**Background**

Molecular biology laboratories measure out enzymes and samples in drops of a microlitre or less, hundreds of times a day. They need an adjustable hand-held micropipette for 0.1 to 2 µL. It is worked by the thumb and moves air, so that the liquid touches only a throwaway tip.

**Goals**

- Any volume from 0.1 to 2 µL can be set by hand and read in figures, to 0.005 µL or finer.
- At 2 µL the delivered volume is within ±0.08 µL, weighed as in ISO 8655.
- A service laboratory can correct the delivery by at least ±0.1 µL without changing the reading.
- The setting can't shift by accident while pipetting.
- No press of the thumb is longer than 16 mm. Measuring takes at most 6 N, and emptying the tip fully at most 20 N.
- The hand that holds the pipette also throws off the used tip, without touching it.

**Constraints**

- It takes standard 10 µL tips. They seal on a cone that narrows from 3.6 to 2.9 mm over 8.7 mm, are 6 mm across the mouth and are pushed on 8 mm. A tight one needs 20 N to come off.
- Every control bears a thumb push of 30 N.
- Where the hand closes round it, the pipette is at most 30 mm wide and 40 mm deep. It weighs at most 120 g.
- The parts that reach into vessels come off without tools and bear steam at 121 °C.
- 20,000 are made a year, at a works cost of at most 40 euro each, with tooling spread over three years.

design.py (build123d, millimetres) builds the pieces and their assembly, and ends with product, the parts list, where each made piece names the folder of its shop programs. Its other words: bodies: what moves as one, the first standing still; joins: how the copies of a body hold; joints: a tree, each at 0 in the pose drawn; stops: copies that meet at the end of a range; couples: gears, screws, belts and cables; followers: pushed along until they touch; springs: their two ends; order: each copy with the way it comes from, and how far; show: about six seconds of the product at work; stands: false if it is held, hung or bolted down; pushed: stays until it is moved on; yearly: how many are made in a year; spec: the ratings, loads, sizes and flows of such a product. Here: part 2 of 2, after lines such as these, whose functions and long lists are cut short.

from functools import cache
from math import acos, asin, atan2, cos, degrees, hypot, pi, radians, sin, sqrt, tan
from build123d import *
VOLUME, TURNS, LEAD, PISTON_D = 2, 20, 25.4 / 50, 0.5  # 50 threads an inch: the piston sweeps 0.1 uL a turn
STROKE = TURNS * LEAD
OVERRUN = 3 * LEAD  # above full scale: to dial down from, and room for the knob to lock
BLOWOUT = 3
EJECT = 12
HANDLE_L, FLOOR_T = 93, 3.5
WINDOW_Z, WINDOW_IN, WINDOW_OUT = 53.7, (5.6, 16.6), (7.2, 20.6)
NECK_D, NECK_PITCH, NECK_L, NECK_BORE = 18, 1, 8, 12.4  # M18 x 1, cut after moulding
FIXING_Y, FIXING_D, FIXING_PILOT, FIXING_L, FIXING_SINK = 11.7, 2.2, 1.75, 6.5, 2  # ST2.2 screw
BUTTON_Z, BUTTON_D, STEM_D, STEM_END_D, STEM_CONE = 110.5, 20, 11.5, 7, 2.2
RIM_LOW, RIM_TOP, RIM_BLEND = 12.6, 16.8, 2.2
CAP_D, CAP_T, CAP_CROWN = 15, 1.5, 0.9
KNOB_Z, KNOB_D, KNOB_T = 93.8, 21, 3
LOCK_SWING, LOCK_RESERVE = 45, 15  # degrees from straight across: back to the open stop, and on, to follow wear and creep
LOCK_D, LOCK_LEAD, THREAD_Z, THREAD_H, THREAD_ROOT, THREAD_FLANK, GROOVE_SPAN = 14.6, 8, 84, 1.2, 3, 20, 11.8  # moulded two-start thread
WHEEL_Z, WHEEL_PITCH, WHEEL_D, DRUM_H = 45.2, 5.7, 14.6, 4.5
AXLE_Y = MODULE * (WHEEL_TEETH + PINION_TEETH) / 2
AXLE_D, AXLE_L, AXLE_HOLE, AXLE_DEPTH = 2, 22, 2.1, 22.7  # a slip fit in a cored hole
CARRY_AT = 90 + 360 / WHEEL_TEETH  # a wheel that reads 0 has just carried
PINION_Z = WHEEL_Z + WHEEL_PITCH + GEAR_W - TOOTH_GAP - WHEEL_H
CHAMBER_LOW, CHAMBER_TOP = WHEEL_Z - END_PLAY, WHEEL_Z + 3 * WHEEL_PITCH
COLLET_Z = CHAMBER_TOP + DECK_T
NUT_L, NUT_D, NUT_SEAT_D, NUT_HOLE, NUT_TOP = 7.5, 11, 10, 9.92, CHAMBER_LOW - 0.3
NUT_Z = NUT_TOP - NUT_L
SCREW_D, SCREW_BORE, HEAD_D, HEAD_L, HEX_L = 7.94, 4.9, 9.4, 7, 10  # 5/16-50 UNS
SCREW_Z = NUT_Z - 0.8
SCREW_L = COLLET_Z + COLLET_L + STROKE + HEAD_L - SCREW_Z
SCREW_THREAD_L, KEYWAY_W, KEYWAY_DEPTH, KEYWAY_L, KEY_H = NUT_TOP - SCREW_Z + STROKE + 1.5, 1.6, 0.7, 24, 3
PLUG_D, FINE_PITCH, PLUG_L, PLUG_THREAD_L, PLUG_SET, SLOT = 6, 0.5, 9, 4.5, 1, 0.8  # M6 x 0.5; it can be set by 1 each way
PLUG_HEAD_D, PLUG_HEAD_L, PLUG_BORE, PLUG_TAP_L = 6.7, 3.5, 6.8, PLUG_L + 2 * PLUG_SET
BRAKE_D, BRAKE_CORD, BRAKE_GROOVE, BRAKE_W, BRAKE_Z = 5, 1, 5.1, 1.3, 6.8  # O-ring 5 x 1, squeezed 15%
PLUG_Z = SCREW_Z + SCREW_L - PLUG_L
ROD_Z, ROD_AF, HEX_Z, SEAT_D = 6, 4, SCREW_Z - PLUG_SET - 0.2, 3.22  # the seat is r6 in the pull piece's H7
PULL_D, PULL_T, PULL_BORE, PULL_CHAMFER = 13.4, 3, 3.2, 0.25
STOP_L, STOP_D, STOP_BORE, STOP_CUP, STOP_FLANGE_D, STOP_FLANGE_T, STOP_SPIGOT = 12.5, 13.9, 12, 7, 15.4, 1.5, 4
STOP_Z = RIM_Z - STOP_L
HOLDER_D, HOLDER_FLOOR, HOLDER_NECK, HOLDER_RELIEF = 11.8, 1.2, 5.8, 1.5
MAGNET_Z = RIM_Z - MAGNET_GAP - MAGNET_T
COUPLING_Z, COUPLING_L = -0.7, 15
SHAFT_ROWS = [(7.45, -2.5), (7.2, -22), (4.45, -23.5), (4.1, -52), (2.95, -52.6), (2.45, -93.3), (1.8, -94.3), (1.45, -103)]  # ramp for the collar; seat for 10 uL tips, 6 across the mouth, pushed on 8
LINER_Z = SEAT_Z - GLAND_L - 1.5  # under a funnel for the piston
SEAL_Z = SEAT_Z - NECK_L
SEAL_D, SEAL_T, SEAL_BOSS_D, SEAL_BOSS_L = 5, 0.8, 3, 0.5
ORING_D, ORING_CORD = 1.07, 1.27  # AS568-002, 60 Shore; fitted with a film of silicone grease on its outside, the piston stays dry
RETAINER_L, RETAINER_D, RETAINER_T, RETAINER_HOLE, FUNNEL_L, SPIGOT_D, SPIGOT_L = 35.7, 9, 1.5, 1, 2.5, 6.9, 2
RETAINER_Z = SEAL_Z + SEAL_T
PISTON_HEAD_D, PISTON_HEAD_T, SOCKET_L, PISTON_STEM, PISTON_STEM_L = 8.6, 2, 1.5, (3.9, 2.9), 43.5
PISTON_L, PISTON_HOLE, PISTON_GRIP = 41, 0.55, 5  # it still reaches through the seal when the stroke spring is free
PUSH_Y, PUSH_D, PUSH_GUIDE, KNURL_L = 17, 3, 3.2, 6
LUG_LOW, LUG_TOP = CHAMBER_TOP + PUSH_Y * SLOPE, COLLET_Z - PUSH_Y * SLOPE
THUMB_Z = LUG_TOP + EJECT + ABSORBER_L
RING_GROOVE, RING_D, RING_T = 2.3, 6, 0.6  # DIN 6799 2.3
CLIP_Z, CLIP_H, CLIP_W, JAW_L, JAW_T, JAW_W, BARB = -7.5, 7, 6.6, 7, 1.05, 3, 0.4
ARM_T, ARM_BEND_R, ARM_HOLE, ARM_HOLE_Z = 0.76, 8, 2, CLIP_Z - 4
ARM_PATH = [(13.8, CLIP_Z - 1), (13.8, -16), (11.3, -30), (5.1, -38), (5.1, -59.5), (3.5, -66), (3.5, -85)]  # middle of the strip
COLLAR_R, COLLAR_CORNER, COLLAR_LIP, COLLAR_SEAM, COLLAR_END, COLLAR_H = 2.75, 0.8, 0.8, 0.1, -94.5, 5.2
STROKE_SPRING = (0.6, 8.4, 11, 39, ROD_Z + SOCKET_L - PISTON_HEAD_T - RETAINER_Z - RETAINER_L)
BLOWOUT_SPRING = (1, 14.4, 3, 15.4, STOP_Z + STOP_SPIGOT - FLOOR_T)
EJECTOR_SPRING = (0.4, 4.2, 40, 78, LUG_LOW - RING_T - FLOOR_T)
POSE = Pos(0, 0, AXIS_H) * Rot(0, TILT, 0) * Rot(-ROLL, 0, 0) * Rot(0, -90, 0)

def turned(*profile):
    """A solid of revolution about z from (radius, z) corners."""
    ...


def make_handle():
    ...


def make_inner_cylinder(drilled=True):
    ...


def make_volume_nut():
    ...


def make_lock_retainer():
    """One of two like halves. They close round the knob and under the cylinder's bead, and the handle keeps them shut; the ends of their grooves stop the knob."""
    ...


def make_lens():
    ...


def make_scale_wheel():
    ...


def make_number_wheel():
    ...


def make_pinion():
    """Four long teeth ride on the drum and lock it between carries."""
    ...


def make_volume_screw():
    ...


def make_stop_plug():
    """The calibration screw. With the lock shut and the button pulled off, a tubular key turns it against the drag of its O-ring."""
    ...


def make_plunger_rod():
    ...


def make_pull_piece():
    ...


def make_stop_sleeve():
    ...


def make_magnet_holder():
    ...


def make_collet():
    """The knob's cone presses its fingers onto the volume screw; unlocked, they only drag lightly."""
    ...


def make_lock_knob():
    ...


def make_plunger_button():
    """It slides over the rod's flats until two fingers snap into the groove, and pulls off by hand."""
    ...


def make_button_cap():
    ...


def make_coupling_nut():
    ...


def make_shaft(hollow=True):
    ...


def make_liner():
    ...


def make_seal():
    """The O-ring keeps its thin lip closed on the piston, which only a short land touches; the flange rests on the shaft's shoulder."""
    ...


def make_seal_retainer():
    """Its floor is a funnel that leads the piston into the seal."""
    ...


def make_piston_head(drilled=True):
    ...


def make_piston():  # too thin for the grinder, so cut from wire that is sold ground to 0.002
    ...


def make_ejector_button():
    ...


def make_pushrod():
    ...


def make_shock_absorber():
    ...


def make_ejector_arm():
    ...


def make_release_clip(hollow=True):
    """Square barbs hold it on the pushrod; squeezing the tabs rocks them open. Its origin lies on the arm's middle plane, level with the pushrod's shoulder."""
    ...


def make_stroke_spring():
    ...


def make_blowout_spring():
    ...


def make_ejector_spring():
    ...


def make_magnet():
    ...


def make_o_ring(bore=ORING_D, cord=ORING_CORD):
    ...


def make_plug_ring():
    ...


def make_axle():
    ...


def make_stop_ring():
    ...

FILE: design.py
def make_fixing_screw():
    with BuildPart() as screw:
        add(turned((0, -FIXING_L), (0.2, -FIXING_L), (FIXING_D / 2, 1.8 - FIXING_L), (FIXING_D / 2, 0), (2.1, 0), (2.1, 1), (1.4, 1.8), (0, 1.8)))
    return screw.part


def at(z=0, y=0, turn=0):
    return POSE * Pos(0, y, z) * Rot(0, 0, turn)

def point(z, y=0, x=0):
    return list((POSE * Pos(x, y, z)).position)


def way(x, y, z):
    return list(Vector(point(z, y, x)) - POSE.position)


def thread(male, d, pitch, low, top):
    return {"male": male, "d": d, "pitch": pitch, "from": [0, 0, low], "to": [0, 0, top]}


def joint(name, kind, moves, axis, on="frame", y=0, **more):
    return {"name": name, "type": kind, "on": on, "moves": moves, "at": point(WINDOW_Z, y), "axis": axis, **more}


def put(copy, side, travel):
    return {"put": [copy], "from": side, "travel": travel}


if __name__ == "__main__":
    number_wheel, pinion, lock_retainer = make_number_wheel(), make_pinion(), make_lock_retainer()
    assembly = Compound(children=[
        at() * make_handle(),  # Handle
        at() * make_inner_cylinder(),  # Inner cylinder
        at(NUT_Z) * make_volume_nut(),  # Volume nut
        *[at(turn=turn) * lock_retainer for turn in (0, 180)],  # Lock retainer
        at(FIXING_SINK, FIXING_Y) * Rot(180, 0, 0) * make_fixing_screw(),  # Fixing screw
        at(CHAMBER_LOW) * make_lens(),  # Lens
        at(WHEEL_Z, turn=CARRY_AT) * make_scale_wheel(),  # Scale wheel
        *[at(WHEEL_Z + k * WHEEL_PITCH, turn=CARRY_AT + 36 * digit) * number_wheel for k, digit in ((1, 0), (2, VOLUME))],  # Number wheel
        *[at(PINION_Z + k * WHEEL_PITCH, AXLE_Y) * pinion for k in (0, 1)],  # Pinion
        at(COLLET_Z - AXLE_DEPTH + 0.6, AXLE_Y) * make_axle(),  # Axle
        at(SCREW_Z, turn=CARRY_AT) * make_volume_screw(),  # Volume screw
        at(PLUG_Z) * make_stop_plug(),  # Stop plug
        at(PLUG_Z + BRAKE_Z) * make_plug_ring(),  # Plug ring
        at(COLLET_Z) * make_collet(),  # Collet
        at(KNOB_Z) * make_lock_knob(),  # Lock knob
        at(ROD_Z, turn=CARRY_AT) * make_plunger_rod(),  # Plunger rod
        at(BUTTON_Z, turn=CARRY_AT) * make_plunger_button(),  # Plunger button
        at(BUTTON_Z + RIM_TOP - CAP_T) * make_button_cap(),  # Button cap
        at(HEX_Z - PULL_T) * make_pull_piece(),  # Pull piece
        at(STOP_Z) * make_stop_sleeve(),  # Stop sleeve
        at(MAGNET_Z - HOLDER_FLOOR - HOLDER_NECK) * make_magnet_holder(),  # Magnet holder
        at(MAGNET_Z) * make_magnet(),  # Magnet
        at(FLOOR_T) * make_blowout_spring(),  # Blowout spring
        at(ROD_Z) * make_piston_head(),  # Piston head
        at(ROD_Z - PISTON_STEM_L + PISTON_GRIP) * make_piston(),  # Piston
        at(RETAINER_Z + RETAINER_L) * make_stroke_spring(),  # Stroke spring
        at(RETAINER_Z) * make_seal_retainer(),  # Seal retainer
        at(SEAL_Z) * make_seal(),  # Seal
        at(SEAL_Z - SEAL_BOSS_L - ORING_CORD / 2) * make_o_ring(),  # O-ring
        at(-NECK_L) * make_shaft(),  # Shaft
        at(LINER_Z - NECK_L) * make_liner(),  # Liner
        at(COUPLING_Z) * make_coupling_nut(),  # Coupling nut
        at(THUMB_Z) * make_ejector_button(),  # Ejector button
        at(THUMB_Z, PUSH_Y) * make_shock_absorber(),  # Shock absorber
        at(CLIP_Z, PUSH_Y) * make_pushrod(),  # Pushrod
        at(LUG_LOW - RING_T, PUSH_Y, -90) * make_stop_ring(),  # Stop ring
        at(FLOOR_T, PUSH_Y) * make_ejector_spring(),  # Ejector spring
        at(CLIP_Z, ARM_PATH[0][0]) * make_release_clip(),  # Release clip
        at() * make_ejector_arm(),  # Ejector arm
    ])

VIOLET, WHITE, STEEL = "#9a98d8 plastic", "white plastic", "stainless steel"
MADE = {
    "Handle": ("PC-ABS", VIOLET), "Coupling nut": ("PC-ABS", VIOLET), "Inner cylinder": ("PBT-GF30", "black plastic"), "Lens": ("PC", "clear"),
    "Scale wheel": ("acetal (POM)", WHITE), "Number wheel": ("acetal (POM)", WHITE), "Pinion": ("PA6", WHITE),
    "Volume screw": ("brass C360", "brass"), "Stop plug": ("brass C360", "brass"), "Collet": ("acetal (POM)", WHITE), "Lock knob": ("PC-ABS", "black plastic"),
    "Volume nut": ("phosphor bronze", "bronze"), "Lock retainer": ("acetal (POM)", "black plastic"), "Liner": ("stainless steel 316", STEEL),
    "Plunger rod": ("stainless steel 303", STEEL), "Plunger button": ("ABS", WHITE), "Button cap": ("ABS", WHITE),
    "Pull piece": ("stainless steel 430", STEEL), "Stop sleeve": ("aluminium 6061-T6", "aluminium"), "Magnet holder": ("brass C360", "brass"),
    "Piston head": ("PBT-GF30", "black plastic"), "Piston": ("stainless steel 316", STEEL), "Seal retainer": ("acetal (POM)", WHITE), "Seal": ("HDPE", WHITE), "Shaft": ("PPSU", WHITE),
    "Ejector button": ("ABS", WHITE), "Shock absorber": ("silicone", "grey rubber"), "Pushrod": ("stainless steel 303", STEEL),
    "Release clip": ("PPSU", WHITE), "Ejector arm": ("stainless steel 304 quarter-hard", STEEL),
    "Stroke spring": ("stainless steel 304", STEEL), "Blowout spring": ("stainless steel 304", STEEL), "Ejector spring": ("stainless steel 304", STEEL),
}
THREADS = {
    "Volume screw": [thread(True, SCREW_D, LEAD, 0, SCREW_THREAD_L), thread(False, PLUG_D, FINE_PITCH, SCREW_L - PLUG_TAP_L, SCREW_L - PLUG_HEAD_L - PLUG_SET)],
    "Volume nut": [thread(False, SCREW_D, LEAD, 0, NUT_L)],
    "Stop plug": [thread(True, PLUG_D, FINE_PITCH, 0, PLUG_THREAD_L)],
    "Stop sleeve": [thread(False, PLUG_D, FINE_PITCH, 0, STOP_L - STOP_CUP)],
    "Magnet holder": [thread(True, PLUG_D, FINE_PITCH, 0, HOLDER_NECK - HOLDER_RELIEF)],
    "Handle": [thread(True, NECK_D, NECK_PITCH, -NECK_L, -1.5)],
    "Coupling nut": [thread(False, NECK_D, NECK_PITCH, -NECK_L - 0.5 - COUPLING_Z, 0)],
}
UP, DOWN, FRONT, BACK, RIGHT, LEFT = way(0, 0, 1), way(0, 0, -1), way(0, -1, 0), way(0, 1, 0), way(1, 0, 0), way(-1, 0, 0)
product = {
    "name": "Adjustable micropipette, 0.1 to 2 microlitres",
    "yearly": 20000,
    "stands": False,  # it is held by its handle, or hung by its hook
    "pieces": {
        **{name: {"folder": name.lower().replace(" ", "_"), "material": material, "finish": finish, "threads": THREADS.get(name, [])} for name, (material, finish) in MADE.items()},
        "Fixing screw": {"bought": "TAPPING 2.2x6.5", "finish": STEEL},
        "Axle": {"bought": "ISO2338 2x22", "finish": STEEL},
        "Stop ring": {"bought": "DIN6799 2.3", "finish": STEEL},
        "O-ring": {"bought": "ORING 1.07x1.27", "material": "rubber FKM"},
        "Plug ring": {"bought": "ORING 5x1", "material": "rubber NBR"},
        "Magnet": {"bought": "ring magnet 10 x 4 x 3, magnetised along, neodymium", "material": "neodymium magnet", "finish": "nickel", "grams": 1.48},
    },

    "bodies": {
        "frame": ["Handle-1"],
        "lock knob": ["Lock knob-1"],
        "screw": ["Volume screw-1", "Stop plug-1", "Plug ring-1"],
        "plunger": ["Plunger rod-1", "Plunger button-1", "Button cap-1", "Pull piece-1"],
        "piston": ["Piston head-1", "Piston-1"],
        "first stop": ["Stop sleeve-1", "Magnet holder-1", "Magnet-1"],
        "scale wheel": ["Scale wheel-1"], "tenths wheel": ["Number wheel-1"], "units wheel": ["Number wheel-2"],
        "lower pinion": ["Pinion-1"], "upper pinion": ["Pinion-2"],
        "ejector": ["Pushrod-1", "Ejector button-1", "Shock absorber-1", "Stop ring-1", "Release clip-1", "Ejector arm-1"],
    },
    "joins": [
        ["Plunger button-1", "Plunger rod-1", "snap"], ["Button cap-1", "Plunger button-1", "glue"], ["Lock retainer-1", "Lock retainer-2", "press"],
        ["Volume nut-1", "Inner cylinder-1", "press"],  # its knurl is set in hot
        ["Magnet holder-1", "Stop sleeve-1", "glue"],  # thread-locker
        ["Shaft-1", "Liner-1", "overmould"],
        ["Pull piece-1", "Plunger rod-1", "press"], ["Magnet-1", "Magnet holder-1", "glue"], ["Piston-1", "Piston head-1", "glue"],
        ["Ejector button-1", "Pushrod-1", "press"], ["Stop ring-1", "Pushrod-1", "snap"],
        ["Release clip-1", "Ejector arm-1", "overmould"], ["Release clip-1", "Pushrod-1", "snap"],
    ],
    "joints": [
        joint("lock", "screw", "lock knob", UP, pitch=LOCK_LEAD, range=[0, LOCK_SWING], holds_by=["Lock knob-1", "Collet-1"]),
        joint("volume", "screw", "screw", UP, pitch=LEAD, range=[-360 * TURNS, 360 * OVERRUN / LEAD], after={"lock": LOCK_SWING}, holds_by=["Collet-1", "Volume screw-1"]),
        joint("plunger", "slide", "plunger", DOWN, on="screw", range=[0, STROKE + BLOWOUT]),  # at 2 uL; the range shortens with the setting
        joint("piston", "slide", "piston", DOWN, range=[-OVERRUN, STROKE + BLOWOUT]),
        joint("blowout", "slide", "first stop", DOWN, range=[0, BLOWOUT]),
        joint("hundredths", "hinge", "scale wheel", UP),
        joint("first carry", "hinge", "lower pinion", UP, y=AXLE_Y),
        joint("tenths", "hinge", "tenths wheel", UP),
        joint("second carry", "hinge", "upper pinion", UP, y=AXLE_Y),
        joint("units", "hinge", "units wheel", UP),
        joint("eject", "slide", "ejector", DOWN, y=PUSH_Y, range=[0, EJECT]),
    ],
    "stops": [
        {"joint": "lock", "at": 0, "between": ["Lock knob-1", "Collet-1"]},
        {"joint": "lock", "at": LOCK_SWING, "between": ["Lock knob-1", "Lock retainer-1"]},
        {"joint": "volume", "at": -360 * TURNS, "between": ["Volume screw-1", "Collet-1"]},
        {"joint": "volume", "at": 360 * OVERRUN / LEAD, "between": ["Volume screw-1", "Lock knob-1"]},
        {"joint": "plunger", "at": 0, "between": ["Plunger rod-1", "Stop plug-1"]},
        {"joint": "blowout", "at": 0, "between": ["Stop sleeve-1", "Inner cylinder-1"]},
        {"joint": "blowout", "at": BLOWOUT, "between": ["Stop sleeve-1", "Handle-1"]},
        {"joint": "eject", "at": 0, "between": ["Stop ring-1", "Inner cylinder-1"]},
        {"joint": "eject", "at": EJECT, "between": ["Shock absorber-1", "Inner cylinder-1"]},
    ],
    "couples": [{"follows": "hundredths", "drive": "volume", "ratio": 1, "between": ["Scale wheel-1", "Volume screw-1"]}],
    "followers": [
        {"joint": "piston", "between": ["Piston head-1", "Plunger rod-1"], "toward": -1},
        {"joint": "blowout", "between": ["Stop sleeve-1", "Pull piece-1"], "toward": -1},  # the magnet also draws the two together with about 1.5 N
        {"joint": "first carry", "between": ["Pinion-1", "Scale wheel-1"], "pushed": True},
        {"joint": "tenths", "between": ["Number wheel-1", "Pinion-1"], "pushed": True},
        {"joint": "second carry", "between": ["Pinion-2", "Number wheel-1"], "pushed": True},
        {"joint": "units", "between": ["Number wheel-2", "Pinion-2"], "pushed": True},
    ],
    "springs": [
        {"copy": "Stroke spring-1", "from": ["frame", point(RETAINER_Z + RETAINER_L)], "to": ["piston", point(RETAINER_Z + RETAINER_L + STROKE_SPRING[-1])]},
        {"copy": "Blowout spring-1", "from": ["frame", point(FLOOR_T)], "to": ["first stop", point(FLOOR_T + BLOWOUT_SPRING[-1])]},
        {"copy": "Ejector spring-1", "from": ["frame", point(FLOOR_T, PUSH_Y)], "to": ["ejector", point(FLOOR_T + EJECTOR_SPRING[-1], PUSH_Y)]},
    ],
    "order": [
        {"group": "stop", "steps": [{"put": ["Magnet holder-1"]}, put("Magnet-1", UP, 10), put("Stop sleeve-1", DOWN, 20)]},
        {"group": "rod", "steps": [{"put": ["Plunger rod-1"]}, put("Pull piece-1", DOWN, 40)]},  # pressed on the bench, with the hexagon's upper shoulder on a tube
        {"group": "plug", "steps": [{"put": ["Stop plug-1"]}, put("Plug ring-1", UP, 10)]},
        {"group": "works", "steps": [
            {"put": ["Inner cylinder-1"]}, put("Volume nut-1", DOWN, 50), put("Collet-1", UP, 40),
            put("Scale wheel-1", FRONT, 25), put("Number wheel-1", FRONT, 25), put("Number wheel-2", FRONT, 25),
            put("Volume screw-1", UP, 60), put("Pinion-1", BACK, 20), put("Pinion-2", BACK, 20), put("Axle-1", UP, 60),
            put("@rod", DOWN, 130), put("@plug", UP, 50), put("@stop", DOWN, 30), put("Blowout spring-1", DOWN, 20),
            put("Lock knob-1", UP, 60), put("Lock retainer-1", RIGHT, 20), put("Lock retainer-2", LEFT, 20),
            put("Pushrod-1", UP, 85), put("Stop ring-1", BACK, 10), put("Ejector spring-1", DOWN, 80), put("Lens-1", FRONT, 15)]},
        {"put": ["Handle-1"]}, put("@works", UP, 115), put("Fixing screw-1", DOWN, 20), put("Shock absorber-1", UP, 30), put("Ejector button-1", UP, 25),
        {"group": "piston", "steps": [  # spring, retainer and seal are threaded on in plain sight, and come out with the piston
            {"put": ["Piston head-1"]}, put("Piston-1", DOWN, 10), put("Stroke spring-1", DOWN, 85), put("Seal retainer-1", DOWN, 60), put("Seal-1", DOWN, 25), put("O-ring-1", DOWN, 25)]},
        {"group": "shaft", "steps": [{"put": ["Liner-1"]}, put("Shaft-1", UP, 60)]},  # moulded on
        put("@piston", DOWN, 30), put("@shaft", DOWN, 80), put("Coupling nut-1", DOWN, 120),
        {"group": "button", "steps": [{"put": ["Plunger button-1"]}, put("Button cap-1", UP, 10)]}, put("@button", UP, 20),
        {"group": "arm", "steps": [{"put": ["Ejector arm-1"]}, put("Release clip-1", UP, 10)]},  # moulded on
        put("@arm", DOWN, 120),
    ],
    "spec": {
        "work": [{"drive": "plunger", "by": "finger", "out": "piston", "travel": STROKE + BLOWOUT, "newtons": 1}],
        "loads": [{"joint": "plunger", "newtons": 30}, {"joint": "eject", "newtons": 30}, {"on": "Ejector arm-1", "newtons": 20, "way": UP, "at": point(COLLAR_END, COLLAR_R + ARM_T / 2)}],
        "flows": [{"of": "air", "bar": 0.05, "in": point(SHAFT_ROWS[-1][1] - NECK_L + 1), "out": point(SEAL_Z - 20), "bore": 0.5}],
    },
    "show": [
        {"move": {"plunger": STROKE}, "seconds": 0.8}, {"move": {"plunger": 0}, "seconds": 0.8},
        {"move": {"plunger": STROKE + BLOWOUT}, "seconds": 0.8}, {"move": {"plunger": 0}, "seconds": 0.5},
        {"move": {"eject": EJECT}, "seconds": 0.5}, {"move": {"eject": 0}, "seconds": 0.4},
        {"move": {"lock": LOCK_SWING}, "seconds": 0.4}, {"move": {"volume": -720}, "seconds": 1.6}, {"move": {"lock": 0}, "seconds": 0.4},
    ],
}
